**Kick-off: three-wheeled research mobile robot**

The university's robotics laboratory needs a three-wheeled mobile robot for work on room mapping, wall following and driving by radio. We need one, this year only. Our teaching workshop will build it and keep it running with hand tools. Experiments change, so equipment will be moved about on it.

It carries equipment that we own:
- A scanning rangefinder: 24 V, 4.4 kg, foot 180 mm wide, four M6 holes at 65 x 140 mm, beam 226 mm above the foot. Its blind quarter faces backwards.
- A camera with video transmitter, a screen (156 x 204 mm) and a keyboard (350 x 144 mm).
- Up to 5 kg of instruments on a 75 mm square of M4 screws.

Targets:
- At most 1,250 mm long, 650 mm wide and 1,000 mm high, to pass between benches and through doors.
- At most 60 kg without instruments, so that two people can lift it.
- Beam 600 to 800 mm above the floor, with a free view ahead and to the sides.
- At least 0.9 m/s on level floors. Ramps of 1 in 12 and door sills of 10 mm, fully loaded.
- A full turn in one sweep within a clear circle of 2.2 m.
- Two hours between charges at a mean draw of 120 W.
- It holds its course between radio commands, forwards and in reverse.
- An emergency stop halts it within 0.5 m on the level. Stopped or switched off, it stays put on the ramp, yet one person can free it and push it away.
- Students can see the drives and boards, but hands and sleeves stay out of moving parts.

Use is indoors and dry. Materials and bought parts, without the equipment that we own, should cost no more than 6,000 euros. Processes and suppliers are open.

The designer's answer:

**Design decisions**

1. **The rear pair drives and the front wheel steers.** A trailing castor swings round whenever the robot reverses and kicks the heading, just when a radio command may be late. A single driven front wheel carries too little weight. I calculate with 60 kg in all, instruments included, of which I estimate 185 N in front and 405 N behind. Pushing the rear wheels over a 10 mm sill takes 405 x 0.32 = 130 N, but the front tyre grips with only 0.6 x 185 = 111 N. Three wheels also stand firmly on an uneven floor without springs.

2. **Bicycle wheels, 410 mm across.** At the sill, the push is 0.32 of the wheel's load. A 125 mm industrial wheel would need 0.65. The price aim settles it: 305 mm rims, 47 mm tyres and 36 spokes are stock goods, and of the wheel itself the workshop makes only the hub.

3. **Wheelbase 722 mm, steering lock 60 degrees.** The turn's radius at the middle of the rear axle is 722 / tan 60° = 417 mm. The nose cover's front corner then sweeps √(525² + 800²) = 957 mm, a circle of about 1.9 m. With 45 degrees of lock the circle grows to 2.3 m, which is too much.

4. **A box of slotted profile, 360 mm wide.** The keyboard lies across the top rails and sets the width. A welded frame would be lighter in joints, but needs a jig and new holes for every experiment. In 35 x 35 profile, plates and brackets can be screwed on anywhere along the slots. Four posts join the lower and top rails with M8 screws, and five cross rails tie the sides.

5. **Gearmotors beside the axle, with toothed belts.** Each unit reaches 190 mm behind its mounting face, so two in line need 380 mm, and the box is 290 mm wide inside. One therefore lies behind the axle and one ahead, and both sides share their pieces.
   - Speed: 3,000 rpm / 30 / 2 = 50 rpm, or 1.07 m/s.
   - Ramp, with 2% rolling drag: 589 N x 0.103 x 0.205 m = 12.4 N m, so 6.2 N m a wheel against 8 rated.
   - Sill: 405 N x 63 mm = 25.6 N m, so 12.8 N m a wheel against a peak of 20.
   - Belt at that peak: 20 / 0.0477 = 419 N, of 450 allowed.

6. **Stub shafts, held from inside only.** An outer support would have to come off for every puncture; here one nut frees the wheel. A 17 mm C45 shaft runs in two self-aligning flanged units about 110 mm apart, with the wheel 71 mm beyond the outer one. At three times the static load, bending at the outer bearing gives 610 N x 71 mm / 482 mm³ = 90 MPa. The wheel nut's pull adds 16.7 kN / 227 mm² = 74 MPa there, 164 in all; normalised C45 yields at about 305. The 9.3 mm relief under the nut bears 16.7 kN / 68 mm² = 246 MPa plus the twist of tightening: not shown to hold until torque and fatigue are worked out. Tabs on the floor sheet, and slots for the drive plates' tabs, keep both axles in line.

7. **An upright steering axis without trail.** Reversing doesn't swing the fork round, but it doesn't centre itself either, so the motor must hold it. Turning the tyre on the spot takes about 0.6 x 185 N x 0.025 m = 2.8 N m, against 5 rated and 12 at the current limit. The steerer runs in two 6005 bearings in a turned head, under a 3:1 belt. An absolute encoder on the steerer's top reads the fork itself. Switches open at 62 degrees and a rubber buffer stops the crown at 65.

8. **Scanner high at the rear, batteries low.** On the deck plane at 465 mm the beam runs at 691 mm, above the covers. Camera and transmitter ride on top, with their cables in the blind quarter. Two 12 V, 17 Ah batteries stand on the floor sheet ahead of the axle. They store 408 Wh, about 306 of it usable at 5 A; two hours need 240. Instruments hang under the deck behind the right door.

9. **A stop that needs no software.** Two force-guided relays cut the current of the contactor's coil and of the spring brakes. Each brake gives 0.2 x 60 = 12 N m at its wheel. Both give 24 / 0.205 = 117 N, so the robot stops in 1.07² / (2 x 1.95) = 0.29 m, plus what the brakes' delay and the motors' own inertia add. A release button, fed ahead of the main switch, lifts the brakes while it is held.

10. **Clear covers above, windows below.** Hot-bent acrylic leaves the stop board and the steering drive in view. Plain sheet would hide the rear drives and the electronics below the deck, so side panels, doors and rear plate have windows. Their panes are taped on from outside, where a push presses them onto the sheet. Between each side panel and its axle plate lies a pocket 35 mm wide, through which a finger would reach shaft and belt; a folded cover on the axle plate closes it to gaps of less than 10 mm. Cables pass through deck, tray and front panel in grommets, and clips hold them off the belts. None crosses a moving joint.

**Making one robot**

No mould or casting tool pays for a single robot, so everything starts from stock.
- Frame: 6063 profile, sawn; posts tapped, side rails counterbored.
- Floor, deck, trays, panels, doors and axle covers: 5052 sheet, cut by laser and folded where needed. Pressed-in nuts let screws go in from one side.
- Axle, drive, motor and steering plates: 6061, cut by laser, then drilled or tapped. The steering head's seat is bored.
- Hubs, steering head and its inner spacer: turned 6061. Stub shafts, front axle, hub sleeves, axle spacers and buffer post: turned C45.
- Fork: S355 tube, plate, milled crown and turned steerer, welded.
- Covers and screen stand: 2 mm cast acrylic, cut, annealed and bent hot. The windows are cut from the same sheet and stay flat.
- Discs and sleeves to draw the bearings of steering head and front hub in and out: turned C45. They are to be kept with the robot, but aren't in the model yet.
- Bought: gearmotors, belts, pulleys, bearings, amplifiers, controller, converters, batteries and wheel parts. The flanged bearings must be measured before shafts and sleeves are turned.

**Assembly and service**

1. Join the lower frame; add posts and floor.
2. Build each drive on its plate, tension the belt, set the tabs into the floor, then add the axle plate and its cover.
3. Add inner panels, electronics tray and batteries.
4. Build the top frame on the bench with deck, scanner and steering, and screw it onto the posts.
5. Lay the cables; fit rear plate, doors, covers and wheels.
6. Test stop, reset and brake release with the wheels lifted.

The rear plate comes off to reach the computer and the converters. Each door has seven screws, which is slow for frequent changes of instruments.

**Check against the brief**

- Length 1,132 of 1,250, width 588 of 650 and height 909 of 1,000 mm, to the aerial's tip: met.
- Mass: the estimate is 48 kg, and adding up the pieces gives nearer 55. Under 60 isn't shown, as guards, discs and hand release come on top; to be added up before release, then weighed.
- Instruments, 5 kg on the M4 square: met; a 75 mm strip of deck alone would see 49 N x 290 mm / 4 / 45 mm³ = 79 MPa of 193.
- Beam at 691 mm, within 600 to 800, with a free view: met.
- Speed 1.07 m/s against 0.9: met. Ramp and sill: met by calculation.
- Turning circle about 1.9 m of 2.2: met.
- Two hours: not shown. Aged to 80%, the batteries give 245 Wh against 240, and the stop at 22.5 V takes more; when to replace them has to be worked out, then tested with aged batteries.
- Course between commands: to be tested. The steering has no brake and relies on its powered motor.
- Stop within 0.5 m: 0.29 m plus delay; to be tested.
- Holding on the ramp: met, 12 N m a wheel against 5.
- Pushing by hand: the brakes lift with the main switch off, but the forces to push against the 60:1 gearing, and to turn the front wheel against its 300:1, are to be tested. Missed with flat batteries, when the brakes lift only with the charger connected. Both brakes need a hand release, worked by one sprung handle outside; whether the motor units then still fit has to be checked.
- Drives and boards in view: met, through the clear covers and the windows.
- Hands out of moving parts: missed. The steering belt can be reached from below and from the sides, the wheels' spokes are open, and the scanner's mirror spins uncovered. The belt needs a clear guard below and at its sides, and every wheel clear discs over both faces of its spokes. The mirror's guard has to be settled with the laboratory. How the belt's guard leaves room for the sensors' cables and for the spanner that tensions the belt has to be worked out; the discs' room in the fork has to be checked. The model that follows has none of the changes asked for in this list, and can't be released for building without them.
- Hand tools: open until the bearing tools are drawn. The pressed-in bearings of steering head and front hub would need a press or a puller; their discs and sleeves are worked with two spanners instead: on a threaded rod in the head, and in the hub, where the solid axle bars a rod, on the axle's own threaded ends. Movable equipment: met for what is screwed to the slots, missed for screen, keyboard and instruments, which have fixed holes in the deck. The instruments need a grid of pressed-in M4 nuts, 75 / 3 = 25 mm apart, in the deck beside the stop board; how it keeps clear of the keyboard's screws and the cables' grommets has to be worked out. Screen and keyboard need feet on the slots of the top rails, clear of stop board and radio modem. How far the screen can then move under the deck cover, and the keyboard behind the stop button, has to be checked.
- Cost: not costed; materials and bought parts must be priced against the 6,000 euros before release. Bicycle wheels, stock profile and pulleys, and two equal drives serve it.
- The wheels have no springs, so scanner and camera feel every sill. Their owner must say what shock they stand.

design.py (build123d, millimetres) builds the pieces and their assembly, and ends with product, the parts list, where each made piece names the folder of its shop programs. Its other words: bodies: what moves as one, the first standing still; joins: how the copies of a body hold; joints: a tree, each at 0 in the pose drawn; couples: gears, screws, belts and cables; followers: pushed along until they touch; rolls: how it runs on the floor; cables: drawn only; order: each copy with the way it comes from, and how far; show: about six seconds of the product at work; along: threaded on before the wire is fixed; yearly: how many are made in a year; spec: the ratings, loads, sizes and flows of such a product; drives: what moves each axis; tools: tool points with their payload; tolerances: datums, sizes and fits that matter, by piece. Part 1 of 4:

FILE: design.py
"""A three-wheeled research robot: x forward, y to its left, the origin on the floor under the rear axle."""

import math
from functools import cache

from build123d import *


# Sheet and plate
SKIN, SHEET, FLOOR, THIN_PLATE, PLATE, THICK = 1.52, 1.9, 3.04, 4.76, 6.35, 9.53
CLEAR = 2  # acrylic
BEND = 2  # inside radius on the brake
HOT_BEND = 4
PASS = {3: 3.4, 4: 4.5, 5: 5.5, 6: 6.6, 8: 9}  # clearance holes
PITCH = {3: 0.5, 4: 0.7, 5: 0.8, 6: 1, 8: 1.25, 12: 1.75, 16: 1.5}
WASHER = {3: (3.2, 7, 0.5), 4: (4.3, 9, 0.8), 5: (5.3, 10, 1), 6: (6.4, 12, 1.6), 8: (8.4, 16, 1.6), 12: (13, 24, 2.5)}
SLIP, GRIP = 0.02, 0.01  # taken off a shaft for a slip fit, and off a bore for a press fit
TAB, TAB_PLAY = 16, 0.3  # the tabs that set both rear axles in line on the floor
CLINCH_HOLE, STANDOFF_HOLE, GROMMET_HOLE, SMALL_GROMMET_HOLE = 5.4, 4.2, 25, 20

# Frame of 35 x 35 profile: slot 8, core for M8
PROFILE, SLOT, LIP, SLOT_DEPTH, CORE = 35, 8.2, 2.1, 10.5, 6.8
X_REAR, X_FRONT, X_NOSE = -195, 500, 660
HALF = 180
CLEARANCE = 140
POST = 287
POST_THREAD, SINK, SINK_DEPTH = 25, 14, 11  # the M8 joints of posts and rails
BRACKET, BRACKET_WIDE, BRACKET_WALL, BRACKET_HOLE = 35, 28, 3.5, 19
MID = PROFILE / 2
Y_RAIL, INNER = HALF - MID, HALF - PROFILE
X_REAR_POST, X_FRONT_POST = X_REAR + MID, X_FRONT - MID
X_FRONT_PANEL = X_FRONT_POST - SLOT / 2  # it stands in the slots of the front posts
X_CROSS, X_FRONT_RAIL, X_NOSE_RAIL = -X_REAR_POST, X_FRONT_PANEL - MID, X_NOSE - MID
Z_FLOOR = CLEARANCE + FLOOR
Z_SILL = Z_FLOOR + PROFILE
Z_DECK = Z_SILL + POST
Z_TOP = Z_DECK + PROFILE
Z_LOW_SLOT, Z_TOP_SLOT = Z_FLOOR + MID, Z_DECK + MID
SIDES = (-1, 1)  # right, left
CROSS_RAILS = [(X_REAR_POST, Z_LOW_SLOT, 1), (X_CROSS, Z_LOW_SLOT, 1), (X_FRONT_RAIL, Z_LOW_SLOT, -1), (X_REAR_POST, Z_TOP_SLOT, 1), (X_NOSE_RAIL, Z_TOP_SLOT, -1)]  # x, z, side of the brackets
POSTS = [(x, s * Y_RAIL) for x in (X_REAR_POST, X_FRONT_POST) for s in SIDES]

# Wheels
WHEEL_R, WHEELBASE, TRACK = 205, 722, 480
BEAD_R, RIM_EDGE_R, RIM_R, RIM_HALF, BEAD_HALF = 152.5, 158.5, 144.5, 12.5, 10.5  # ETRTO 305 rim
NIPPLE_R, TAPE_R = 146.5, 149.5
CASING, TREAD, KNOBS = 21.5, 2, 54
SPOKES, CROSSES, SPOKE_LENGTH, SPOKE_CIRCLE, SPOKE_HOLE = 36, 3, 141, 34, 2.8
ELBOW = 3.6  # from the flange's middle to the spoke's shank
VALVE_ANGLE = 35
HUB_HALF, FLANGE_AT, FLANGE, FLANGE_D, HUB_END_D, HUB_NECK = 34, 26, 2.4, 41, 27, 3
REAR_BARREL_D, FRONT_BARREL_D, FRONT_BORE, FRONT_RELIEF_D, HUB_LEAD_IN = 24, 16, 12, 17, 0.4

# Rear drive, measured outward from the robot's middle
SHAFT_D, HUB_SEAT_D, SHAFT_COLLAR_D, SHAFT_IN, SHAFT_OUT = 17, 14, 22, 44, 294
HUB_IN, HUB_OUT = TRACK / 2 - HUB_HALF, TRACK / 2 + HUB_HALF
SHAFT_THREAD, SHAFT_RELIEF_D, RELIEF, SHAFT_STEP, SHAFT_SHOULDER = 12, 9.3, 4, HUB_OUT - 2, HUB_IN - 0.5
WHEEL_KEY, DRIVE_KEY, MOTOR_KEY, STEER_KEY = (5, 25, 3, 2.3), (4, 25, 2.5, 1.8), (4, 16, 2.5, 1.8), (6, 20, 3.5, 2.8)  # DIN 6885: size, length, depth in shaft and hub
DRIVE_PLATE_AT, DRIVE_BELT_AT, PULLEY_KEY_AT, PULLEY_END_AT = 70, 103.5, 112, 126.5
MOTOR_FACE_AT = DRIVE_PLATE_AT + THICK
MOTOR_ANGLE = 150
MOTOR_D, MOTOR_BOSS, MOTOR_CIRCLE, MOTOR_SHAFT, MOTOR_SHAFT_OUT = 56, 32, 44, 12, 47
GEARHEAD = 62
MOTOR_SECTIONS = {"Drive motor": (52, GEARHEAD, 147), "Drive brake": (42, 147, 172), "Drive encoder": (40, 172, 190)}  # diameter, and ends behind the gearhead's face
TENSION = 4  # travel of the motors in their slots
MOTOR_PLATE = [(53, 9), (7, 48), (-15, 48), (-30, 14)]  # half its outline; x points along the belt, away from the axle
TENSION_SCREWS = [(42, 0), (-4, 39), (-4, -39)]  # outside pulley and belt, where a straight driver reaches them
BEARING_BOLTS, BEARING_FOOT, BEARING_HIGH, COLLAR_AT, INSERT = 56, 7, 14, 16.5, (2, 19.5)  # flanged unit KFL003; both ends of its inner ring count from the foot
SHAFT_COLLAR = (PULLEY_END_AT, HALF - INSERT[1])
HUB_SLEEVE = (SHAFT_COLLAR_D, SHAFT_D + 0.1, HUB_IN - HALF + INSERT[0])  # outside, bore, length
DRIVE_BASE = Z_SILL - WHEEL_R
DRIVE_FEET = [(s * X_CROSS, DRIVE_BASE + BRACKET_HOLE) for s in SIDES]
DRIVE_TABS, Z_DRIVE_TAB = [s * 80 for s in SIDES], CLEARANCE - 3
AXLE_PLATE = [(-174, 145), (-24, 145), (-20, CLEARANCE), (20, CLEARANCE), (24, 145), (88, 145), (88, 222), (-35, 222), (-174, 187)]
AXLE_PLATE_SCREWS = [(x, Z_LOW_SLOT) for x in (-152, -55, 62)]
AXLE_COVER, AXLE_COVER_SCREWS = ((-158, 128), (172, 232), 43.5), [(-60, 198), (72, 200)]  # x, z and depth of the cover over the outer bearing
SHAFT_HOLE, SLEEVE_HOLE, FELT_D, FELT, FELT_SQUEEZE = SHAFT_D + 3, SHAFT_COLLAR_D + 2, 32, 3, 0.7
BELT_PITCH, BELT_LAND, BELT_BACK = 5, 0.57, 1.17  # HTD 5M
DRIVE_BELT, STEER_BELT = (60, 30, 90, 25), (72, 24, 130, 15)  # teeth of both pulleys and of the belt, width
HUBS = {24: 27, 30: 33, 60: 50, 72: 45}  # of stock pulleys, by their teeth
FLANGES = {24: 2, 30: 2, 60: 0, 72: 1}  # a belt slides onto the large pulleys; the steering's, on its upright shaft, has a lower flange that carries the belt
PULLEY_HUB, PULLEY_FLANGE = 8, 1.5

# Fork and steering
SLEEVE_CHAMFER = 0.3
STEER_ANGLE, STEER_LOCK, STEER_STOP = -45, 60, 65
LEG_AT, LEG_D, LEG_WALL, Z_LEG, LEG_PROUD = 44, 22.225, 2.4, 226, 2
CROWN, CROWN_CORNER, Z_CROWN = (36, 120, 16), 4, 420
DROPOUT_D, TANG, TANG_LONG = 24, 15.8, 15
AXLE_D, AXLE_BODY_D, AXLE_HALF, AXLE_THREAD = 8, 11.11, 60, 19
FRONT_BEARING, HEAD_BEARING = (8, 22, 7), (25, 47, 12)  # 608 and 6005
FRONT_SEAT_D = FRONT_BEARING[1] - GRIP  # M7, as the outer rings turn under the load
FRONT_SEAT_FLOOR = HUB_HALF - FRONT_BEARING[2] - 0.1  # the axle's nuts must not load the balls
FORK_INNER = LEG_AT - PLATE / 2
Z_CROWN_TOP = Z_CROWN + CROWN[2]
Z_STEER_PLATE = Z_DECK - THICK
Z_LOW_BEARING, BEARING_GAP = 438, 34
Z_HIGH_BEARING = Z_LOW_BEARING + HEAD_BEARING[2] + BEARING_GAP
Z_HEAD = (Z_LOW_BEARING - 1, Z_HIGH_BEARING + HEAD_BEARING[2])
SHIM = (20, 28, 2)  # DIN 988; it keeps the pulley's hub off the head and the bearing's outer ring
WAVE_WASHER, WAVE_HIGH = (39.2, 46.6, 0.6), 2.2  # 3.9 high when free; 90 N as fitted
Z_STEER_PULLEY = Z_HEAD[1] + SHIM[2]
Z_STEER_BELT = Z_STEER_PULLEY + PULLEY_HUB + PULLEY_FLANGE + STEER_BELT[3] / 2 + 1
Z_STEER_NUT = 2 * Z_STEER_BELT - Z_STEER_PULLEY - PULLEY_HUB
Z_STEER_KEY, Z_STEER_MOTOR_KEY = Z_STEER_PULLEY + 12.5, Z_STEER_PULLEY + 8.5
HEAD_D, HEAD_FLANGE_D, HEAD_FLANGE, HEAD_CIRCLE, HEAD_LAND_D, HEAD_LEAD_IN = 57, 85, 8, 72, 41, 0.6
Z_HEAD_LAND, LOW_SEAT_D = (Z_LOW_BEARING + HEAD_BEARING[2], Z_HIGH_BEARING - WAVE_HIGH), HEAD_BEARING[1] - GRIP
STEERER_COLLAR_D, STEERER_SEAT_D, STEERER_RELIEF_D, STEERER_STUB_D, Z_STEERER_THREAD, Z_STEERER_TOP = 31, 20, 13.7, 10, 536, 569
STEERER_THREAD, Z_STEERER_SHOULDER, Z_STEERER_STEP = 16, Z_HEAD[1] - 0.5, Z_STEER_NUT - 3
AXLE_SPACER = (18, AXLE_D + 0.1, FORK_INNER - HUB_HALF)  # outside, bore, length
SPACER_NOSE_D, SPACER_NOSE = 12, 1.5  # it bears on the inner ring alone
INNER_SPACER = (STEERER_COLLAR_D, HEAD_BEARING[0] + 0.2, BEARING_GAP)
LEG_HOLE, STEERER_HOLE = LEG_D + 0.15, HEAD_BEARING[0] + 0.1
STEER_MOTOR_ANGLE = 218.5
GEARBOX = ((-29, 66), (-63, 25), 42)  # x and y from its output shaft, height
GEARBOX_PLUG = ((-59, -37), (-25, -9))
GEARBOX_COVER, GEARBOX_NECK, GEARBOX_SCREWS = 9, 28, [(-23, -10), (-23, 16), (33, 16)]
STEER_MOTOR_AT, STEER_MOTOR_D, STEER_MOTOR_LONG = (37, -39), 46, 90  # the tyre passes it with over 11 to spare at any setting of the belt
X_STEER_PLATE, STEER_NOSE_R = 462, 45
PLATE_HALF = 172  # of the plates under the top rails
BUFFER_D, BUFFER_LONG, BUFFER_CORE, BUFFER_FOOT_D, BUFFER_POST = 15, 13, 11, 22, 30
BUFFER_AT = WHEELBASE - (CROWN[0] + BUFFER_D) / 2 / math.cos(math.radians(STEER_STOP))
PILLARS, PILLAR = [(-52, -50), (-52, 50)], 80  # of the encoder plate
Z_ENCODER_PLATE = Z_DECK + PILLAR
ENCODER_SCREWS = [(7, -12.5), (7, 12.5)]
ENCODER_HIGH = 17
X_SENSOR_CLIPS, SENSOR_CLIPS = WHEELBASE - 50, {"Cable clip": -20, "Bundle clip": 30}  # on top of the encoder plate, which lies between their cables and the belt
Y_NOSE_CLIP, X_RAIL_CLIP = 105, 560  # the cables go on over the nose's cross rail and along the left top rail
FINGER_HUB_D, FINGER_WIDE, FINGER_TIP, FINGER_RAMP, FINGER_LONG, Z_FINGER = 22, 18, 5, 7, 30, 536.5
SWITCH_L, SWITCH_H, SWITCH_T, SWITCH_HOLE, SWITCH_HX, SWITCH_HY = 27.8, 15.9, 10.3, 3.1, 22.2, 10.3  # V3 microswitch: body and holes
SWITCH_PLUNGER, SWITCH_FREE, SWITCH_TAB, SWITCH_TAB_T, SWITCH_TAB_L = 6.3, 10.75, 4.8, 0.5, 8  # its plunger and terminals
SWITCH_HINGE, SWITCH_TILT, SWITCH_SWING, SWITCH_LEVER, SWITCH_ROLLER = -11.5, 6.89, 6.8, 25, 4.8  # its lever
SWITCH_ANGLE, SWITCH_AT, SWITCH_SETTING = 70, (44.6, 13.4), 2  # set in their slots to trip at 62 degrees

# Panels
SIDE_PANEL = [(-192, 221), (88, 221), (88, 150), (127, 150), (127, 181)]  # its lower edge, which ends below the top of the axle cover
SIDE_PANEL_SCREWS = [(X_REAR_POST, 250), (X_REAR_POST, 430), (108, Z_LOW_SLOT)]
DOOR = ((130, 490), (152, 462.5))
DOOR_FLANGE, DOOR_LIP, DOOR_LIP_END, BEND_RELIEF = 25, 12, 461, 2  # folded in along its rear edge and its top
SIDE_PANEL_FRONT, PANEL_FLANGE, PANEL_TOP = DOOR[0][0] + 2 * SKIN, 32.5, 457  # the door's flange lies against the back of the panel's
Y_FLANGE_SCREW, FLANGE_SCREWS = 165, (250, 445)  # they join both flanges, and are driven from the recess behind the door
DOOR_SCREWS = [(X_FRONT_POST, 452), *[(x, Z_LOW_SLOT) for x in (461, 370, 355)]]  # they lie over the slots of post and rail
DOOR_SCREWS += [(225, Z_LOW_SLOT)]  # ahead of the wheel
FRONT_PANEL_TOP, FRONT_PANEL_TONGUE, FRONT_GROMMET = 454, 7, (-105, 432)
FRONT_PANEL_SCREWS = [(y, Z_LOW_SLOT) for y in (-120, 0, 120)]
END_SCREWS = [(s * Y_RAIL, z) for s in SIDES for z in (215, 425)]
REAR_TOP, REAR_CLIP = 557, (45, 42)
FAN_AT, BUTTONS_AT = (-70, 405), {"Reset button": (-10, 435), "Release button": (50, 435)}  # on the rear plate
MAIN_SWITCH_AT, CHARGE_AT = (-120, 425), (-60, 425)  # on the left panel, sunk behind post and rail
BUTTON_THREAD, BUTTON_HOLE, BUTTON_DEEP, BUTTON_TAB = 16, 16.2, 26, 7
FAN, FAN_SCREWS = 60, 50
SIDE_WINDOW, DOOR_WINDOW, REAR_WINDOW = ((-145, 112), (250, 388)), ((165, 450), (192, 430)), ((-128, 128), (195, 358))  # openings in the sheet
WINDOW_LAP = 10  # of the panes, which are taped on from outside
MAIN_SWITCH_HOLE, MAIN_SWITCH_SCREWS, MAIN_SWITCH_DEEP = 22, [(0, s * 18) for s in SIDES], 36
XLR_HOLE, XLR_SCREWS = 24, [(s * 9.5, s * 12) for s in SIDES]  # cut-out of a D-size XLR socket: two M3 on the diagonal of 19 x 24
XLR_FLANGE, XLR_NECK_D, XLR_PROUD, XLR_DEEP, XLR_CUP = (26, 31, 4), 23.6, 2.5, 19, 5
XLR_POLES = [(-4.06, 0), (4.06, 0), (0, -3.81)]  # IEC 61076-2-103: plus, minus, and the inhibit pole that the charger's plug joins to minus
FLOOR_SCREWS = [(x, s * Y_RAIL) for s in SIDES for x in (-120, 30, 260, 420)]

# Deck
SCANNER_X = -32  # the mirror's axis; the scanner's own sizes count from it
SCANNER_HALF, SCANNER_BASE, SCANNER_BACK, SCANNER_HIGH = 90, (-70, 26), -114, 168
SCANNER_HEAD, SCANNER_HEAD_HALF, SCANNER_HEAD_Z = (-90, 38), 42, (279, 325)
SCANNER_SCREWS = [(x, s * 70) for x in (-55, 10) for s in SIDES]
SCANNER_BACK_SCREWS = [*[(-103, z) for z in (98, 113, 128, 162)], (-80, 41)]
SCANNER_PLUGS = [(-22, -20), (-22, 20)]
MIRROR_D, MIRROR_Z, MIRROR_ANGLE = 58, 226, 25
SCANNER_PLATE, SCANNER_PLATE_SCREWS = (-147, -2), (-100, -25)
Z_STAY, STAY_WIDE, STAY_FOOT, X_STAY_SCREW, X_STAY_END = 535, 24, 26, -122, -108
Y_STAY_SCREW = SCANNER_HALF + 16
CAMERA_X, CAMERA, LENS_D, LENS_OUT = -80, (85, 58, 45), 37, 47
CAMERA_PLUGS, TRANSMITTER_PLUGS, CAMERA_PLUG = [(-14, 26), (16, 26), (-14, 11)], (0, 16), 8
IRIS_AT = 17  # where its lead leaves the lens
CAMERA_PLATE, CAMERA_PLATE_SCREWS, TRIPOD_SINK = (30, 84), [(0, -36), (0, 36)], 12.4
TRANSMITTER_X, TRANSMITTER, AERIAL_AT = -88, (100, 62, 25), (-42, -31, 16)
Z_CAMERA = Z_DECK + SCANNER_HEAD_Z[1] + THIN_PLATE
DECK, DECK_SCREWS = (0, 460), (40, 230, 420)
DECK_GROMMETS = [(105, -10), (105, -70), (435, 60), (150, 128)]
PAYLOAD_AT, PAYLOAD_PATTERN = (325, -60), 75  # instruments hang on spacers under the deck, behind the right door
PAYLOAD_SCREWS = [(PAYLOAD_AT[0] + a * PAYLOAD_PATTERN / 2, PAYLOAD_AT[1] + b * PAYLOAD_PATTERN / 2) for a in SIDES for b in SIDES]  # VESA 75
SCREEN_AT, SCREEN_TILT, SCREEN, GLASS, SCREEN_FEET = (111, 597), 24, (156, 204, 9), (132, 180), 5
GLASS_ROOM = 1.5
SCREEN_SCREWS = [(a * (SCREEN[0] / 2 - 5), b * (SCREEN[1] / 2 - 5)) for a in SIDES for b in (-1, 0, 1)]
STAND, STAND_HALF, STAND_FOOT = (22, 256), 125, 21
STAND_SCREWS = [(x, s * 108) for x in (STAND[0] - 13, STAND[1] + 13) for s in SIDES]
KEYBOARD_X, KEYBOARD, KEYBOARD_HIGH, KEY_PITCH, KEYBOARD_SCREWS = 391, (350, 144), (14, 19), 14.5, 100  # two M4 inserts underneath
KEYBOARD_CHIN = 8  # radius of its lower front edge
STOP_AT, STOP_BOX, STOP_SCREWS = (499, -45), (68, 53), [(-20, -27), (20, 27)]
STOP_BASE, STOP_WALL = 27, 2.5
DECK_COVER_AT, DECK_COVER_TILT, DECK_COVER_R = (2, 656), 10, 90
DECK_COVER_TOP, DECK_COVER_FOOT, DECK_COVER_SCREWS = (0, 343), (-70, 343), (-59, 268, 312)
NOSE_TOP_Z, NOSE_R, NOSE_TOP, NOSE_FOOT, NOSE_SCREWS = 580, 70, (545, 700), (452, 660), (464, 517, 645)
VISOR_AT, VISOR_HALF, VISOR_R, VISOR_ANGLE, VISOR_LIP = 708, 108, 100, 66, 12
Z_COVER_EDGE, COVER_HOLE = 470, 8

# Batteries and electronics
BATTERY, BATTERY_X, BATTERY_POLES = (77, 181, 167), (243.5, 320.5), [(22, -76), (22, 76)]
BATTERY_WALL, BATTERY_STOP, BATTERY_RELIEF, TONGUE_WIDE = 100, 40, 6, 46
X_TONGUE, X_BATTERY_TRAY, BATTERY_TAB_HALF = X_CROSS + MID, 394, 85
STRAP_WIDE, STRAP_THICK, STRAP_BEND, STRAP_TIP, PAD, PAD_LONG = 30, 3.04, 4, 9, 10, 80
BATTERY_ROOM = 6.8  # all round the batteries; it squeezes the pads by a third
BATTERY_SCREWS = [(382, y) for y in (-70, 0, 70)]
Z_BATTERY = Z_FLOOR + SKIN
Z_STRAP, Y_LIP = Z_BATTERY + BATTERY[2] + BATTERY_ROOM, BATTERY[1] / 2 + BATTERY_ROOM
X_STRAP = [x + s * (BATTERY[0] / 2 + BATTERY_ROOM) for s, x in zip(SIDES, BATTERY_X)]
TRAY, TRAY_LIP, TRAY_PILLAR = (190, 133), 15, 130
TRAY_PILLARS = [(x, s * 115) for x in (X_REAR_POST, X_CROSS) for s in SIDES]
TRAY_GROMMETS = [(26, -20), (26, -60)]
Z_TRAY = Z_SILL + WASHER[6][2] + TRAY_PILLAR + SHEET
BOARD_AT, BOARD, BOARD_SCREWS = (187, 62), (120, 100, 1.6), [(x, y) for x in (-55, 0, 55) for y in (-45, 45)]
BOARD_PLUGS = {"right brake": (-41, -42), "left brake": (-26, -42), "controller": (17, -42), "button": (38, -42), "supply": (-41, 42), "charge": (-20, 42), "reset": (17, 42), "contactor": (39, 42)}
Z_BOARD = Z_DECK - SHEET + 8
CABLE_CLIP_FOOT, CABLE_CLIP, BUNDLE_CLIP = 18, 5, 9  # cable clips: foot, and the bores of both sizes
PLUG = 8  # height of the plugs on the cased units
EAR, EAR_EDGE = 2, 5.5  # the units on the tray have a flange, and are screwed from above
UNITS = {  # size, holes in base or flange, plugs on the lid
    "Computer": ((170, 130, 60), [(x, y) for x in (-91, 91) for y in (-40, 40)], [(x, y) for x in (-60, -20, 20, 60) for y in (-30, 30)]),
    "Motion controller": ((110, 90, 30), [(-62, 30), (62, -30)], [(x, y) for x in (-39, -13, 13, 39) for y in (-28, 0, 28)]),
    "Converter": ((100, 50, 25), [(-57, 0), (57, 0)], [(x, y) for x in (-30, 0, 30) for y in (-12, 12)]),
    "Terminal block": ((44, 96, 22), [(0, -55), (0, 55)], [(x, y) for x in (-11, 11) for y in (-36, -12, 12, 36)]),
    "Contactor": ((56, 40, 50), [(-35, 0), (35, 0)], [(-18, 0), (0, 0), (18, 0)]),
    "Fuse holder": ((60, 40, 26), [(-37, 0), (37, 0)], [(20, 0), (-20, 10), (-20, -10)]),
    "Gyro": ((56, 56, 36), [(-20, -20), (20, 20)], [(0, 0)]),
    "Amplifier": ((129, 25, 76), [(-55, 0), (55, 0)], [(x, 0) for x in (-48, -16, 16, 48)]),
    "Radio modem": ((64, 100, 28), [(0, -40), (0, 40)], [(0, -35), (0, -12)]),
}
UNIT_PLACES = {  # x, y, z, turn
    "Computer-1": (-86, -58, Z_TRAY, 0), "Motion controller-1": (109, -70, Z_TRAY, 0), "Converter-1": (-85, 43, Z_TRAY, 0), "Converter-2": (-85, 100, Z_TRAY, 0),
    "Terminal block-1": (110, 103, Z_TRAY, 90), "Contactor-1": (20, 85, Z_TRAY, 90), "Fuse holder-1": (115, 45, Z_TRAY, 0), "Gyro-1": (0, 0, Z_FLOOR, 0),
    "Amplifier-1": (300, -120, Z_FLOOR, 0), "Amplifier-2": (300, 120, Z_FLOOR, 0), "Amplifier-3": (420, 0, Z_FLOOR, 90), "Radio modem-1": (75, 65, Z_DECK, 0),
}
FLANGED = {copy[:-2] for copy, at in UNIT_PLACES.items() if at[2] == Z_TRAY}

UP = (Align.CENTER, Align.CENTER, Align.MIN)
DOWN = (Align.CENTER, Align.CENTER, Align.MAX)


def polar(radius, angle):
    return radius * math.cos(math.radians(angle)), radius * math.sin(math.radians(angle))


def on(point, out, along=None):
    """A place whose z points out of a face."""
    return Plane(point, x_dir=along, z_dir=out).location


def moved(points, by):
    return [(x + by[0], y + by[1]) for x, y in points]


def turned(points, angle):
    return [tuple(Vector(p).rotate(Axis.Z, angle))[:2] for p in points]


def pitch_radius(teeth):
    return teeth * BELT_PITCH / (2 * math.pi)


def belt_run(belt):
    """Distance of a belt's axes, and the lean of its runs in radians."""
    r1, r2, length = pitch_radius(belt[0]), pitch_radius(belt[1]), belt[2] * BELT_PITCH
    apart = length / 3
    for _ in range(20):
        lean = math.asin((r1 - r2) / apart)
        apart = (length - r1 * (math.pi + 2 * lean) - r2 * (math.pi - 2 * lean)) / (2 * math.cos(lean))
    return apart, lean


def pulley_turns(belt):
    """Angles at which the grooves of both pulleys take the belt's teeth."""
    apart, lean = belt_run(belt)
    top = math.pi / 2 - lean
    return math.degrees(top) + 180 / belt[0], math.degrees(top + (apart * math.cos(lean) - BELT_PITCH / 2) / pitch_radius(belt[1])) % (360 / belt[1])


def lacing():
    """For each spoke: its hole in the hub, its place, and the place of its nipple."""
    for k in range(SPOKES):
        side, way = (1, -1)[k % 2], (1, -1)[k // 2 % 2]
        hole = Vector(*polar(SPOKE_CIRCLE / 2, k * 360 / SPOKES), side * FLANGE_AT)
        seat = Vector(*polar(NIPPLE_R, (k + 2 * CROSSES * way) * 360 / SPOKES), 0)
        face, knee = Vector(0, 0, side * way), hole
        for _ in range(6):
            run = (seat - knee).normalized()
            out = (face - run * face.dot(run)).normalized()
            knee = hole + out * ELBOW
        yield hole, on(knee, out, run), on(seat, run)


def unit_place(copy):
    x, y, z, turn = UNIT_PLACES[copy]
    return Pos(x, y, z) * Rot(0, 0, turn)


def unit_screws(z):
    """Where the units that stand at height z are screwed down."""
    return [tuple((unit_place(copy) * Pos(*hole)).position)[:2] for copy, at in UNIT_PLACES.items() if at[2] == z for hole in UNITS[copy[:-2]][1]]


def on_deck_cover(x, z):
    """A point of the robot's side view in the deck cover's own frame."""
    return tuple(Vector(x - DECK_COVER_AT[0], z - DECK_COVER_AT[1]).rotate(Axis.Z, DECK_COVER_TILT))[:2]


def stand_height(x):
    return SCREEN_AT[1] - (x - SCREEN_AT[0]) * math.tan(math.radians(SCREEN_TILT))


LACING = list(lacing())
VALVE = Plane((*polar(NIPPLE_R, VALVE_ANGLE), 0), z_dir=(*polar(1, VALVE_ANGLE), 0))
SCREEN_PLACE = Pos(SCREEN_AT[0], 0, SCREEN_AT[1]) * Rot(0, SCREEN_TILT, 0)
MOTOR_AT = polar(belt_run(DRIVE_BELT)[0], MOTOR_ANGLE)
MOTOR_PLATE_HOLES = [polar(MOTOR_CIRCLE / 2, 45 + 90 * k) for k in range(4)]
MOTOR_SCREWS, TENSION_HOLES = turned(MOTOR_PLATE_HOLES, MOTOR_ANGLE), moved(turned(TENSION_SCREWS, MOTOR_ANGLE), MOTOR_AT)
BEARING_SCREWS = [(s * BEARING_BOLTS / 2, 0) for s in SIDES]
GEARBOX_AT = moved([polar(belt_run(STEER_BELT)[0], STEER_MOTOR_ANGLE)], (WHEELBASE, 0))[0]
HEAD_SCREWS = [polar(HEAD_CIRCLE / 2, 45 + 90 * k) for k in range(4)]
STEER_PLATE_SCREWS = [(x, s * Y_RAIL) for x in (515, 645) for s in SIDES] + [(X_NOSE_RAIL, s * 70) for s in SIDES]
SWITCHES = [Rot(0, 0, 180 + s * SWITCH_ANGLE) * on((SWITCH_AT[0], -s * SWITCH_AT[1], -SWITCH_T / 2), (0, 0, s), (0, s, 0)) * Pos(0, 0, -SWITCH_T / 2) for s in SIDES]
SWITCH_SCREWS = [[tuple((place * Pos(s * SWITCH_HX / 2, -s * SWITCH_HY / 2)).position)[:2] for s in SIDES] for place in SWITCHES]
FAN_HOLES = [(a * FAN_SCREWS / 2, b * FAN_SCREWS / 2) for a in SIDES for b in SIDES]
FAN_SCREWS_AT = moved(FAN_HOLES, FAN_AT)


# Sketches and features that several pieces share

def outline(points, radius=0, plane=Plane.XY):
    with BuildSketch(plane) as sketch:
        Polygon(*points, align=None)
        if radius:
            fillet(sketch.vertices(), radius)
    return sketch.sketch


def panel(xs, ys, radius=2, plane=Plane.XY):
    return outline([(xs[0], ys[0]), (xs[1], ys[0]), (xs[1], ys[1]), (xs[0], ys[1])], radius, plane)


def half_section(*points):
    """A turned piece's outline as (radius, z)."""
    return outline(points, plane=Plane.XZ)


def bent(points, thickness, radius, plane):
    """Section of a bent strip, which lies to the left of the points."""
    path = [Vector(p) for p in points]
    ways = [(b - a).normalized() for a, b in zip(path, path[1:])]
    lefts = [Vector(-w.Y, w.X) for w in ways]
    other = [p + (a + b) * (thickness / (1 + a.dot(b))) for p, a, b in zip(path, [lefts[0], *lefts], [*lefts, lefts[-1]])]
    with BuildSketch(plane) as sketch:
        Polygon(*[(p.X, p.Y) for p in path + other[::-1]], align=None)
        for p, q, a, b in zip(path[1:], other[1:], ways, ways[1:]):
            inside, outside = (q, p) if a.cross(b).Z > 0 else (p, q)
            fillet(sketch.vertices().sort_by_distance(outside)[0], radius + thickness)
            fillet(sketch.vertices().sort_by_distance(inside)[0], radius)
    return sketch.sketch


def holes(points, d, depth=30, plane=Plane.XY):
    """Holes at the points of a plane, which reach depth to either side of it."""
    with Locations(*[plane.location * Pos(*p) for p in points]):
        Cylinder(d / 2, 2 * depth, mode=Mode.SUBTRACT)


def screw_heads(points, plane):
    """The slotted heads of a bought unit's own screws."""
    with Locations(*[plane.location * Pos(*p) for p in points]):
        Cone(2.8, 2.2, 1.6, align=UP)
        with Locations((0, 0, 1.6)):
            Box(6, 0.8, 1.6, mode=Mode.SUBTRACT)


def slots(points, d, travel, angle):
    with BuildSketch() as sketch:
        with Locations(*points):
            SlotCenterToCenter(travel, d, rotation=angle)
    return sketch.sketch


def key_seat(shaft_d, key, z):
    """The floor of a closed keyway on the +x side of a shaft."""
    with BuildSketch(Plane((shaft_d / 2 - key[2], 0, z), x_dir=(0, 0, 1), z_dir=(1, 0, 0))) as sketch:
        SlotOverall(key[1], key[0])
    return sketch.sketch


def keyed_bore(d, key):
    with BuildSketch() as sketch:
        Circle(d / 2)
        Rectangle(d / 2 + key[3], key[0], align=(Align.MIN, Align.CENTER))
    return sketch.sketch


def hexagon(across, z):
    with BuildSketch(Plane.XY.offset(z)) as sketch:
        RegularPolygon(across / 2, 6, major_radius=False)
    return sketch.sketch


def profile_section():
    groove = [(MID + 1, SLOT / 2), (MID - LIP, SLOT / 2), (MID - LIP, 10), (MID - 6, 10), (MID - SLOT_DEPTH, 5.5)]
    cavity = outline(groove + [(x, -y) for x, y in groove[::-1]], 0.5)
    with BuildSketch() as section:
        RectangleRounded(PROFILE, PROFILE, 2.5)
        with PolarLocations(0, 4):
            add(cavity, mode=Mode.SUBTRACT)
        with GridLocations(27.6, 27.6, 2, 2):
            Circle(2.1, mode=Mode.SUBTRACT)
        Circle(CORE / 2, mode=Mode.SUBTRACT)
    return section.sketch


# Frame

def side_rail(length):
    with BuildPart() as rail:
        extrude(Plane.YZ * profile_section(), amount=length)
        joints = [(x - X_REAR, 0) for x in (X_REAR_POST, X_FRONT_POST)]
        holes(joints, PASS[8])
        holes(joints, SINK, SINK_DEPTH, Plane.XY.offset(MID))
    return rail.part


def make_top_rail():
    return side_rail(X_NOSE - X_REAR)


def make_lower_rail():
    return side_rail(X_FRONT - X_REAR)


def make_cross_rail():
    with BuildPart() as rail:
        extrude(Plane.YZ * profile_section(), amount=2 * INNER)
    return rail.part


def make_post():
    with BuildPart() as post:
        extrude(Plane.YZ * profile_section(), amount=POST)
        for end in (0, POST):
            holes([(0, 0)], 8, POST_THREAD, Plane.YZ.offset(end))
    return post.part


def make_floor():
    """The common datum of both rear axles: the drive plates stand in its slots, and the axle plates sit on its tabs."""
    with BuildPart() as floor:
        extrude(panel((X_REAR, X_FRONT_PANEL - 0.5), (0.5 - HALF, HALF - 0.5), 3), amount=FLOOR)
        extrude(panel((-TAB / 2, TAB / 2), (-HALF - THICK, HALF + THICK)), amount=FLOOR)
        with Locations(*[(x, s * (DRIVE_PLATE_AT + THICK / 2)) for x in DRIVE_TABS for s in SIDES]):
            Box(TAB + TAB_PLAY, THICK + TAB_PLAY, FLOOR, align=UP, mode=Mode.SUBTRACT)
        holes(FLOOR_SCREWS + [(x, 0) for x, z, side in CROSS_RAILS[:3]], PASS[6])
        holes(unit_screws(Z_FLOOR), PASS[4])
        holes(BATTERY_SCREWS, CLINCH_HOLE)
    return floor.part


def make_deck():
    with BuildPart() as deck:
        extrude(panel(DECK, (-PLATE_HALF, PLATE_HALF), 3), amount=SHEET)
        holes([(x, s * Y_RAIL) for x in DECK_SCREWS for s in SIDES], PASS[6])
        holes(unit_screws(Z_DECK) + [(KEYBOARD_X, s * KEYBOARD_SCREWS) for s in SIDES], PASS[4])
        holes(STAND_SCREWS + PAYLOAD_SCREWS, CLINCH_HOLE)
        holes(moved(BOARD_SCREWS, BOARD_AT), STANDOFF_HOLE)
        holes(DECK_GROMMETS, GROMMET_HOLE)
    return deck.part


def make_scanner_plate():
    with BuildPart() as plate:
        extrude(panel(SCANNER_PLATE, (-PLATE_HALF, PLATE_HALF), 4), amount=PLATE)
        extrude(panel((SCANNER_X - 95, SCANNER_X + 10), (-52, 52), 12), amount=PLATE, mode=Mode.SUBTRACT)  # for the scanner's plugs
        holes([(x, s * Y_RAIL) for x in SCANNER_PLATE_SCREWS for s in SIDES] + moved(SCANNER_SCREWS, (SCANNER_X, 0)), PASS[6])
    return plate.part


# Panels and covers

def side_panel(side):
    """Its outer face lies on y = 0; the flange closes the gap behind the door, and carries the nuts for the door's rear edge."""
    rear, foot, step = SIDE_PANEL[0][0], SIDE_PANEL[-2][1], SIDE_PANEL[-1][1]
    cut_away = [*SIDE_PANEL, (SIDE_PANEL_FRONT + 1, step), (SIDE_PANEL_FRONT + 1, foot - 1), (rear - 1, foot - 1), (rear - 1, SIDE_PANEL[0][1])]
    with BuildPart() as sheet:
        extrude(bent([(rear, 0), (SIDE_PANEL_FRONT - SKIN, 0), (SIDE_PANEL_FRONT - SKIN, -PANEL_FLANGE)], SKIN, BEND, Plane.XY.offset(foot)), amount=PANEL_TOP - foot)
        extrude(outline(cut_away, plane=Plane.XZ), amount=PROFILE, both=True, mode=Mode.SUBTRACT)
        holes(SIDE_PANEL_SCREWS, PASS[6], plane=Plane.XZ)
        extrude(panel(*SIDE_WINDOW, 6, Plane.XZ), amount=4, both=True, mode=Mode.SUBTRACT)
        holes([(INNER - Y_FLANGE_SCREW, z) for z in FLANGE_SCREWS], CLINCH_HOLE, 4, Plane.YZ.offset(SIDE_PANEL_FRONT))
        if side > 0:
            holes([MAIN_SWITCH_AT], MAIN_SWITCH_HOLE, plane=Plane.XZ)
            holes(moved(MAIN_SWITCH_SCREWS, MAIN_SWITCH_AT), PASS[4], plane=Plane.XZ)
            holes([CHARGE_AT], XLR_HOLE, plane=Plane.XZ)
            holes(moved(XLR_SCREWS, CHARGE_AT), PASS[3], plane=Plane.XZ)
            mirror(about=Plane.XZ, mode=Mode.REPLACE)
    return sheet.part


def make_right_panel():
    return side_panel(-1)


def make_left_panel():
    return side_panel(1)


def door(side):
    """Its outer face lies on y = 0. The rear flange is screwed to the side panel's, and the lip stiffens the top edge from there to the post."""
    (rear, front), (bottom, top), fold = *DOOR, BEND + SKIN
    foot, slit = SIDE_PANEL[-1][1], top - fold - BEND_RELIEF
    edge = [(rear + fold, bottom), (front, bottom), (front, top), (DOOR_LIP_END + BEND_RELIEF, top), (DOOR_LIP_END + BEND_RELIEF, slit), (DOOR_LIP_END, slit), (DOOR_LIP_END, top - fold), (rear + fold, top - fold)]
    lip_start = rear + fold + BEND_RELIEF
    with BuildPart() as sheet:
        with BuildSketch(Plane.XZ) as face:
            Polygon(*edge, align=None)
            fillet(face.vertices().filter_by(lambda v: v.X == front or v.Y == bottom), 2)
            fillet(face.vertices().filter_by(lambda v: abs(v.Y - slit) < 0.01), 0.8)
        extrude(amount=-SKIN)
        extrude(bent([(rear, DOOR_FLANGE), (rear, 0), (rear + PROFILE, 0)], SKIN, BEND, Plane.XY.offset(foot)), amount=PANEL_TOP - foot)
        extrude(bent([(DOOR_LIP, top), (0, top), (0, top - PROFILE)], SKIN, BEND, Plane.YZ.offset(lip_start)), amount=DOOR_LIP_END - lip_start)
        holes(DOOR_SCREWS, PASS[6], 4, Plane.XZ)
        extrude(panel(*DOOR_WINDOW, 6, Plane.XZ), amount=4, both=True, mode=Mode.SUBTRACT)
        holes([(HALF + SKIN - Y_FLANGE_SCREW, z) for z in FLANGE_SCREWS], PASS[5], 4, Plane.YZ.offset(rear))
        if side > 0:
            mirror(about=Plane.XZ, mode=Mode.REPLACE)
    return sheet.part


def make_right_door():
    return door(-1)


def make_left_door():
    return door(1)


def make_front_panel():
    edge = [(INNER - 0.5, CLEARANCE), (INNER - 0.5, Z_SILL + 1), (INNER + FRONT_PANEL_TONGUE, Z_SILL + 1), (INNER + FRONT_PANEL_TONGUE, FRONT_PANEL_TOP)]
    with BuildPart() as sheet:
        extrude(outline(edge + [(-y, z) for y, z in edge[::-1]], 1.5), amount=SKIN)
        holes(FRONT_PANEL_SCREWS, PASS[6])
        holes([FRONT_GROMMET], SMALL_GROMMET_HOLE)
    return sheet.part


def make_rear_plate():
    edge = [(HALF, Z_FLOOR), (HALF, REAR_TOP - REAR_CLIP[1]), (HALF - REAR_CLIP[0], REAR_TOP)]
    with BuildPart() as sheet:
        extrude(outline(edge + [(-y, z) for y, z in edge[::-1]], 3), amount=SKIN)
        holes(END_SCREWS, PASS[6])
        holes(FAN_SCREWS_AT + [(s * Y_STAY_SCREW, Z_STAY) for s in SIDES], PASS[4])
        holes(BUTTONS_AT.values(), BUTTON_HOLE)
        extrude(panel(*REAR_WINDOW, 6), amount=SKIN, mode=Mode.SUBTRACT)
        with BuildSketch():  # the fan's grille
            for z in range(-21, 22, 7):
                with Locations((FAN_AT[0], FAN_AT[1] + z)):
                    SlotOverall(2 * round(math.sqrt((FAN / 2 - 3) ** 2 - z * z)), 4)
        extrude(amount=SKIN, mode=Mode.SUBTRACT)
    return sheet.part


def roll_end(radius, at_top, at_foot, beyond):
    """What is trimmed off the end of a cover's left roll, square to the sheet all along."""
    with BuildPart() as trim:
        for k in range(-1, 8):
            down = Vector(0, *polar(1, 90 - 15 * k))
            x = at_top + (at_foot - at_top) * k / 6
            with BuildSketch(Plane((0, HALF + CLEAR - radius, -radius), x_dir=(1, 0, 0), z_dir=Vector(1, 0, 0).cross(down))):
                Polygon((x, radius - 3 * CLEAR), (beyond, radius - 3 * CLEAR), (beyond, radius + 2 * CLEAR), (x, radius + 2 * CLEAR), align=None)
        loft()
    return trim.part


def cover_side(radius, top, foot, edge, screws):
    """A cover's left side: a quarter roll from the top at z = 0, and the wall that is screwed to the rail."""
    flat = HALF + CLEAR - radius
    wall = Plane.XZ.offset(-HALF - CLEAR)
    with BuildPart() as side:
        revolve(panel((foot[0], max(top[1], foot[1])), (-CLEAR, 0), 0, Plane.XZ.offset(-flat)), Axis((0, flat, -radius), (-1, 0, 0)), 90)
        for at_top, at_foot, beyond in zip(top, foot, (foot[0] - 40, top[1] + 40)):
            if at_top != at_foot:
                add(roll_end(radius, at_top, at_foot, beyond), mode=Mode.SUBTRACT)
        with BuildSketch(wall) as sketch:
            Polygon((foot[0], -radius), *edge, (foot[1], -radius), align=None)
            fillet(sketch.vertices().sort_by(Axis.Y)[:2], 4)
            with Locations(*screws):
                Circle(COVER_HOLE / 2, mode=Mode.SUBTRACT)
        extrude(amount=CLEAR)
    return side.part


def make_deck_cover():
    ends = [DECK_COVER_AT[0] + Vector(x, -DECK_COVER_R).rotate(Axis.Z, -DECK_COVER_TILT).X for x in DECK_COVER_FOOT]
    side = cover_side(DECK_COVER_R, DECK_COVER_TOP, DECK_COVER_FOOT, [on_deck_cover(x, Z_COVER_EDGE) for x in ends], [on_deck_cover(x, Z_TOP_SLOT) for x in DECK_COVER_SCREWS])
    flat = HALF + CLEAR - DECK_COVER_R
    with BuildPart() as cover:
        add(side)
        mirror(about=Plane.XZ)
        extrude(panel(DECK_COVER_TOP, (-flat, flat), 0), amount=-CLEAR)
    return cover.part


def make_nose_cover():
    side = cover_side(NOSE_R, NOSE_TOP, NOSE_FOOT, [(x, Z_COVER_EDGE - NOSE_TOP_Z) for x in NOSE_FOOT], [(x, Z_TOP_SLOT - NOSE_TOP_Z) for x in NOSE_SCREWS])
    flat = HALF + CLEAR - NOSE_R
    knuckle = Axis((VISOR_AT, 0, -VISOR_R), (0, 1, 0))
    with BuildPart() as cover:
        add(side)
        mirror(about=Plane.XZ)
        extrude(panel(NOSE_TOP, (-flat, flat), 0), amount=-CLEAR)
        extrude(panel((NOSE_TOP[1], VISOR_AT), (-VISOR_HALF, VISOR_HALF), 0), amount=-CLEAR)
        revolve(panel((-VISOR_HALF, VISOR_HALF), (-CLEAR, 0), 0, Plane.YZ.offset(VISOR_AT)), knuckle, VISOR_ANGLE)
        with BuildSketch(Plane(Pos(knuckle.position) * Rot(0, VISOR_ANGLE, 0) * Pos(0, 0, VISOR_R))) as lip:
            Rectangle(VISOR_LIP, 2 * VISOR_HALF, align=(Align.MIN, Align.CENTER))
            fillet(lip.vertices().group_by(Axis.X)[-1], VISOR_LIP - 2)
        extrude(amount=-CLEAR)
    return cover.part


def make_screen_stand():
    rear, front = STAND
    under = CLEAR / math.cos(math.radians(SCREEN_TILT))
    path = [(rear - STAND_FOOT, Z_DECK), (rear, Z_DECK), (rear, stand_height(rear) - under), (front, stand_height(front) - under), (front, Z_DECK), (front + STAND_FOOT, Z_DECK)]
    with BuildPart() as stand:
        extrude(bent(path, CLEAR, HOT_BEND, Plane.XZ), amount=STAND_HALF, both=True)
        holes(STAND_SCREWS, PASS[5], 4, Plane.XY.offset(Z_DECK))
        holes(SCREEN_SCREWS, PASS[4], 4, Plane(SCREEN_PLACE))
        extrude(panel((-20, 20), (-20, 20), 6, Plane(SCREEN_PLACE)), amount=4, both=True, mode=Mode.SUBTRACT)  # for the screen's plug
        extrude(panel((-80, 80), (Z_DECK + 14, Z_DECK + 48), 10, Plane.YZ.offset(front)), amount=4, both=True, mode=Mode.SUBTRACT)  # cable way
    return stand.part


def window(opening):
    """A pane that laps the edge of its opening; its origin is the middle of its inner face."""
    wide, high = (end - start + 2 * WINDOW_LAP for start, end in opening)
    with BuildPart() as pane:
        extrude(panel((-wide / 2, wide / 2), (-high / 2, high / 2), 8), amount=CLEAR)
    return pane.part


def make_side_window():
    return window(SIDE_WINDOW)


def make_door_window():
    return window(DOOR_WINDOW)


def make_rear_window():
    return window(REAR_WINDOW)


def make_scanner_stay():
    """Its origin is the corner between the rear plate and the scanner's side."""
    with BuildPart() as stay:
        extrude(bent([(0, STAY_FOOT), (0, 0), (X_STAY_END - X_REAR, 0)], SKIN, BEND, Plane.XY), amount=STAY_WIDE / 2, both=True)
        holes([(X_STAY_SCREW - X_REAR, 0)], PASS[4], 4, Plane.XZ)
        holes([(Y_STAY_SCREW - SCANNER_HALF, 0)], CLINCH_HOLE, 4, Plane.YZ)
    return stay.part


def make_camera_plate():
    with BuildPart() as plate:
        Box(*CAMERA_PLATE, THIN_PLATE, align=UP)
        fillet(plate.edges().filter_by(Axis.Z), 4)
        holes(CAMERA_PLATE_SCREWS, PASS[4])
        with Locations(on((0, 0, 0), (0, 0, -1))):
            CounterSinkHole(PASS[6] / 2, TRIPOD_SINK / 2, counter_sink_angle=90)  # for the 1/4-20 UNC tripod screw
    return plate.part


# Inside the box

def make_electronics_tray():
    x, y = TRAY
    with BuildPart() as tray:
        extrude(bent([(-y, TRAY_LIP), (-y, 0), (y, 0), (y, TRAY_LIP)], SHEET, BEND, Plane.YZ), amount=x, both=True)
        holes(TRAY_PILLARS, PASS[6], 4)
        holes(unit_screws(Z_TRAY), CLINCH_HOLE, 4)
        holes(TRAY_GROMMETS, GROMMET_HOLE, 4)
    return tray.part


def make_battery_tray():
    """Its walls turn in at both ends, and stop the batteries above their centre of mass; the tongue is screwed to the cross rail and takes the strap's tip."""
    (rear, front), y, slot = X_STRAP, Y_LIP + SKIN, Z_STRAP + STRAP_THICK - Z_FLOOR
    with BuildPart() as tray:
        extrude(bent([(-y, BATTERY_WALL), (-y, 0), (y, 0), (y, BATTERY_WALL)], SKIN, BEND, Plane.YZ.offset(rear + BEND)), amount=front - rear - 2 * BEND)
        extrude(bent([(rear, Y_LIP - BATTERY_STOP), (rear, Y_LIP), (front, Y_LIP), (front, Y_LIP - BATTERY_STOP)], SKIN, BEND, Plane.XY.offset(BATTERY_RELIEF)), amount=BATTERY_WALL - BATTERY_RELIEF)
        mirror(about=Plane.XZ)
        extrude(bent([(X_TONGUE, slot + 8), (X_TONGUE, 0), (front, 0)], SKIN, BEND, Plane.XZ), amount=TONGUE_WIDE / 2, both=True)
        extrude(panel((BATTERY_X[1], X_BATTERY_TRAY), (-BATTERY_TAB_HALF, BATTERY_TAB_HALF), 4), amount=SKIN)
        extrude(panel((-STRAP_WIDE / 2 - 0.5, STRAP_WIDE / 2 + 0.5), (slot - STRAP_THICK - 0.8, slot), 0, Plane.YZ.offset(X_TONGUE)), amount=SKIN, mode=Mode.SUBTRACT)
        holes([(0, MID)], PASS[6], 2, Plane.YZ.offset(X_TONGUE))
        holes(BATTERY_SCREWS, PASS[5], 4)
    return tray.part


def make_battery_strap():
    """With its one screw out, it is drawn forward out of the tray's tongue and leaves by a door."""
    front = X_STRAP[1]
    path = [(X_TONGUE - STRAP_TIP, Z_STRAP), (front, Z_STRAP), (front, Z_BATTERY), (X_BATTERY_TRAY, Z_BATTERY)]
    with BuildPart() as strap:
        extrude(bent(path, STRAP_THICK, STRAP_BEND, Plane.XZ), amount=STRAP_WIDE / 2, both=True)
        fillet(strap.edges().filter_by(Axis.Z).group_by(Axis.X)[0], 3)
        holes(BATTERY_SCREWS[1:2], PASS[5], 4, Plane.XY.offset(Z_BATTERY))
    return strap.part


def make_battery_pad():
    with BuildPart() as pad:
        Box(PAD_LONG, STRAP_WIDE, PAD, align=UP)
    return pad.part


def make_stop_board():
    with BuildPart() as board:
        Box(*BOARD, align=UP)
        holes(BOARD_SCREWS, 3.2)
    return board.part


# Rear drive

def make_axle_plate():
    with BuildPart() as plate:
        extrude(outline(AXLE_PLATE, 3), amount=THICK)
        extrude(panel((-(TAB + TAB_PLAY) / 2, (TAB + TAB_PLAY) / 2), (CLEARANCE, Z_FLOOR), 0), amount=THICK, mode=Mode.SUBTRACT)
        holes([(0, WHEEL_R)], SLEEVE_HOLE)
        holes(moved(BEARING_SCREWS, (0, WHEEL_R)), 6)
        holes(AXLE_PLATE_SCREWS, PASS[6])
        holes(AXLE_COVER_SCREWS, 4)
    return plate.part


def make_drive_plate():
    """It bridges two cross rails and carries the inner bearing and the motor's plate; its origin is on the axle."""
    base, top, end, foot, (mx, my) = DRIVE_BASE, DRIVE_BASE + BRACKET, X_CROSS + BRACKET_WIDE / 2, Z_DRIVE_TAB - WHEEL_R, MOTOR_AT
    tabs = [p for x in DRIVE_TABS for p in ((x - TAB / 2, base), (x - TAB / 2, foot), (x + TAB / 2, foot), (x + TAB / 2, base))]
    edge = [(-end, base), *tabs, (end, base), (end, top), (52, top), (30, 27), (-30, 27), (mx + 34, my + 41), (mx - 46, my + 41), (mx - 46, top), (-end, top)]
    with BuildPart() as plate:
        extrude(outline(edge, 3), amount=THICK)
        extrude(slots([MOTOR_AT], MOTOR_D + 1, TENSION, MOTOR_ANGLE), amount=THICK, mode=Mode.SUBTRACT)
        holes([(0, 0)], SHAFT_HOLE)
        holes(BEARING_SCREWS + DRIVE_FEET + TENSION_HOLES, 6)
    return plate.part


def make_motor_plate():
    """The gearhead is fast to it, and it slides on the drive plate to tension the belt."""
    with BuildPart() as plate:
        extrude(outline(MOTOR_PLATE + [(x, -y) for x, y in MOTOR_PLATE[::-1]], 5), amount=THIN_PLATE)
        extrude(slots(TENSION_SCREWS, PASS[6], TENSION, 0), amount=THIN_PLATE, mode=Mode.SUBTRACT)
        holes([(0, 0)], MOTOR_BOSS + 0.3)
        holes(MOTOR_PLATE_HOLES, PASS[5])
    return plate.part

def make_stub_shaft():
    """z is the distance from the robot's middle. The pulley stops on the collar, and the wheel's nut draws hub, sleeve and outer bearing against it."""
    r, collar, seat, neck, nut, step = SHAFT_D / 2, SHAFT_COLLAR_D / 2, (HUB_SEAT_D - SLIP) / 2, SHAFT_RELIEF_D / 2, SHAFT_THREAD / 2, SHAFT_STEP
    with BuildPart() as shaft:
        revolve(half_section((0, SHAFT_IN), (r - 0.8, SHAFT_IN), (r, SHAFT_IN + 0.8), (r, SHAFT_COLLAR[0]), (collar, SHAFT_COLLAR[0]), (collar, SHAFT_COLLAR[1]), (r, SHAFT_COLLAR[1]),
                             (r, SHAFT_SHOULDER - 0.8), (r - 0.8, SHAFT_SHOULDER), (seat, SHAFT_SHOULDER), (seat, step - 0.5), (seat - 0.5, step), (neck, step), (neck, step + RELIEF),
                             (nut, step + RELIEF), (nut, SHAFT_OUT - 1.2), (nut - 1.2, SHAFT_OUT), (0, SHAFT_OUT)), Axis.Z)
        extrude(key_seat(SHAFT_D, WHEEL_KEY, PULLEY_KEY_AT), amount=5, mode=Mode.SUBTRACT)
        extrude(key_seat(HUB_SEAT_D, WHEEL_KEY, TRACK / 2), amount=5, mode=Mode.SUBTRACT)
    return shaft.part


def axle_cover(side):
    """It closes the pocket between axle plate and side panel; the axle plate's outer face lies on y = 0."""
    (rear, front), (foot, top), deep = AXLE_COVER
    with BuildPart() as cover:
        extrude(bent([(0, foot), (0, top), (deep, top)], SKIN, BEND, Plane.YZ.offset(rear)), amount=front - rear)
        extrude(panel((-19, 19), (foot - 4, WHEEL_R + 18), 3, Plane.XZ), amount=4, both=True, mode=Mode.SUBTRACT)  # for shaft and felt ring
        holes(AXLE_COVER_SCREWS, PASS[4], 4, Plane.XZ)
        if side > 0:
            mirror(about=Plane.XZ, mode=Mode.REPLACE)
    return cover.part


def make_right_axle_cover():
    return axle_cover(-1)


def make_left_axle_cover():
    return axle_cover(1)


def make_felt_ring():
    with BuildPart() as ring:
        Cylinder(FELT_D / 2, FELT, align=UP)
        holes([(0, 0)], HUB_SLEEVE[0] - 2 * FELT_SQUEEZE)
    return ring.part


def hub_shell(barrel):
    outer, inner = FLANGE_AT + FLANGE / 2, FLANGE_AT - FLANGE / 2
    end = [(0, HUB_HALF), (HUB_END_D / 2 - 0.5, HUB_HALF), (HUB_END_D / 2, HUB_HALF - 0.5), (HUB_END_D / 2, outer), (FLANGE_D / 2, outer), (FLANGE_D / 2, inner), (HUB_END_D / 2, inner), (HUB_END_D / 2, inner - HUB_NECK), (barrel / 2, inner - HUB_NECK)]
    with BuildPart() as shell:
        revolve(half_section(*end, *[(r, -z) for r, z in end[::-1]]), Axis.Z)
        holes([hole for hole, spoke, nipple in LACING], SPOKE_HOLE, FLANGE)
    return shell.part


def make_rear_hub():
    with BuildPart() as hub:
        add(hub_shell(REAR_BARREL_D))
        with Locations(*[on((0, 0, s * HUB_HALF), (0, 0, s)) for s in SIDES]):
            CounterSinkHole(HUB_SEAT_D / 2, HUB_SEAT_D / 2 + HUB_LEAD_IN, HUB_HALF, 90)
        extrude(keyed_bore(HUB_SEAT_D, WHEEL_KEY), amount=HUB_HALF, both=True, mode=Mode.SUBTRACT)  # DIN 6885 keyway
    return hub.part


# Front wheel and fork

def make_front_hub():
    seat, floor = FRONT_SEAT_D / 2, FRONT_SEAT_FLOOR
    end = [(0, HUB_HALF), (seat + HUB_LEAD_IN, HUB_HALF), (seat, HUB_HALF - HUB_LEAD_IN), (seat, floor), (FRONT_RELIEF_D / 2, floor), (FRONT_RELIEF_D / 2, floor - 1), (FRONT_BORE / 2, floor - 1)]
    with BuildPart() as hub:
        add(hub_shell(FRONT_BARREL_D))
        revolve(half_section(*end, *[(r, -z) for r, z in end[::-1]]), Axis.Z, mode=Mode.SUBTRACT)  # seats of two 608 bearings
    return hub.part


def make_front_axle():
    seat, shoulder = AXLE_D / 2, HUB_HALF - FRONT_BEARING[2]
    end = [(0, AXLE_HALF), (seat - 0.8, AXLE_HALF), (seat, AXLE_HALF - 0.8), (seat, shoulder), (AXLE_BODY_D / 2, shoulder)]
    with BuildPart() as axle:
        revolve(half_section(*end, *[(r, -z) for r, z in end[::-1]]), Axis.Z)
    return axle.part


def sleeve(outside, bore, length):
    r, b, c = outside / 2, bore / 2, SLEEVE_CHAMFER
    with BuildPart() as ring:
        revolve(half_section((b, 0), (r - c, 0), (r, c), (r, length - c), (r - c, length), (b + c, length), (b, length - c)), Axis.Z)
    return ring.part


def make_axle_spacer():
    """Its nose, on z = 0, meets the bearing; its wide end bridges the dropout's slot."""
    (outside, bore, length), nose, c = AXLE_SPACER, SPACER_NOSE_D / 2, SLEEVE_CHAMFER
    r, b = outside / 2, bore / 2
    with BuildPart() as spacer:
        revolve(half_section((b + c, 0), (nose - c, 0), (nose, c), (nose, SPACER_NOSE), (r - c, SPACER_NOSE), (r, SPACER_NOSE + c), (r, length - c), (r - c, length), (b, length), (b, c)), Axis.Z)
    return spacer.part


def make_inner_spacer():
    return sleeve(*INNER_SPACER)


def make_hub_sleeve():
    return sleeve(*HUB_SLEEVE)


def make_fork_crown():
    with BuildPart() as crown:
        Box(*CROWN, align=UP)
        fillet(crown.edges().filter_by(Axis.Z), CROWN_CORNER)
        holes([(0, s * LEG_AT) for s in SIDES], LEG_HOLE)
        holes([(0, 0)], STEERER_HOLE)
    return crown.part


def make_fork_leg():
    with BuildPart() as leg:
        Cylinder(LEG_D / 2, Z_CROWN_TOP + LEG_PROUD - Z_LEG, align=UP)
        Hole(LEG_D / 2 - LEG_WALL)
    return leg.part


def make_dropout():
    """Its origin is on the axle; the tang goes into the leg."""
    shoulder = Z_LEG - WHEEL_R
    with BuildPart() as dropout:
        with BuildSketch():
            Circle(DROPOUT_D / 2)
            Rectangle(LEG_D, shoulder, align=(Align.CENTER, Align.MIN))
            Rectangle(TANG, shoulder + TANG_LONG, align=(Align.CENTER, Align.MIN))
            with Locations((0, -DROPOUT_D / 2)):
                SlotCenterToCenter(DROPOUT_D, AXLE_D + 0.2, rotation=90, mode=Mode.SUBTRACT)
        extrude(amount=PLATE)
    return dropout.part


def make_steerer():
    """z is the height above the floor."""
    r, collar, seat, neck, nut, stub = HEAD_BEARING[0] / 2, STEERER_COLLAR_D / 2, (STEERER_SEAT_D - SLIP) / 2, STEERER_RELIEF_D / 2, STEERER_THREAD / 2, (STEERER_STUB_D - SLIP) / 2
    top, step, end = Z_STEERER_SHOULDER, Z_STEERER_STEP, Z_STEERER_THREAD
    with BuildPart() as steerer:
        revolve(half_section((0, Z_CROWN), (r - 2, Z_CROWN), (r, Z_CROWN + 2), (r, Z_CROWN_TOP), (collar, Z_CROWN_TOP), (collar, Z_LOW_BEARING), (r, Z_LOW_BEARING), (r, top - 0.6), (r - 0.6, top), (seat, top),
                             (seat, step - 0.5), (seat - 0.5, step), (neck, step), (neck, Z_STEER_NUT), (nut, Z_STEER_NUT), (nut, end - 1), (nut - 1, end), (stub, end), (stub, Z_STEERER_TOP - 0.5),
                             (stub - 0.5, Z_STEERER_TOP), (0, Z_STEERER_TOP)), Axis.Z)
        extrude(key_seat(STEERER_SEAT_D, STEER_KEY, Z_STEER_KEY), amount=5, mode=Mode.SUBTRACT)
    return steerer.part
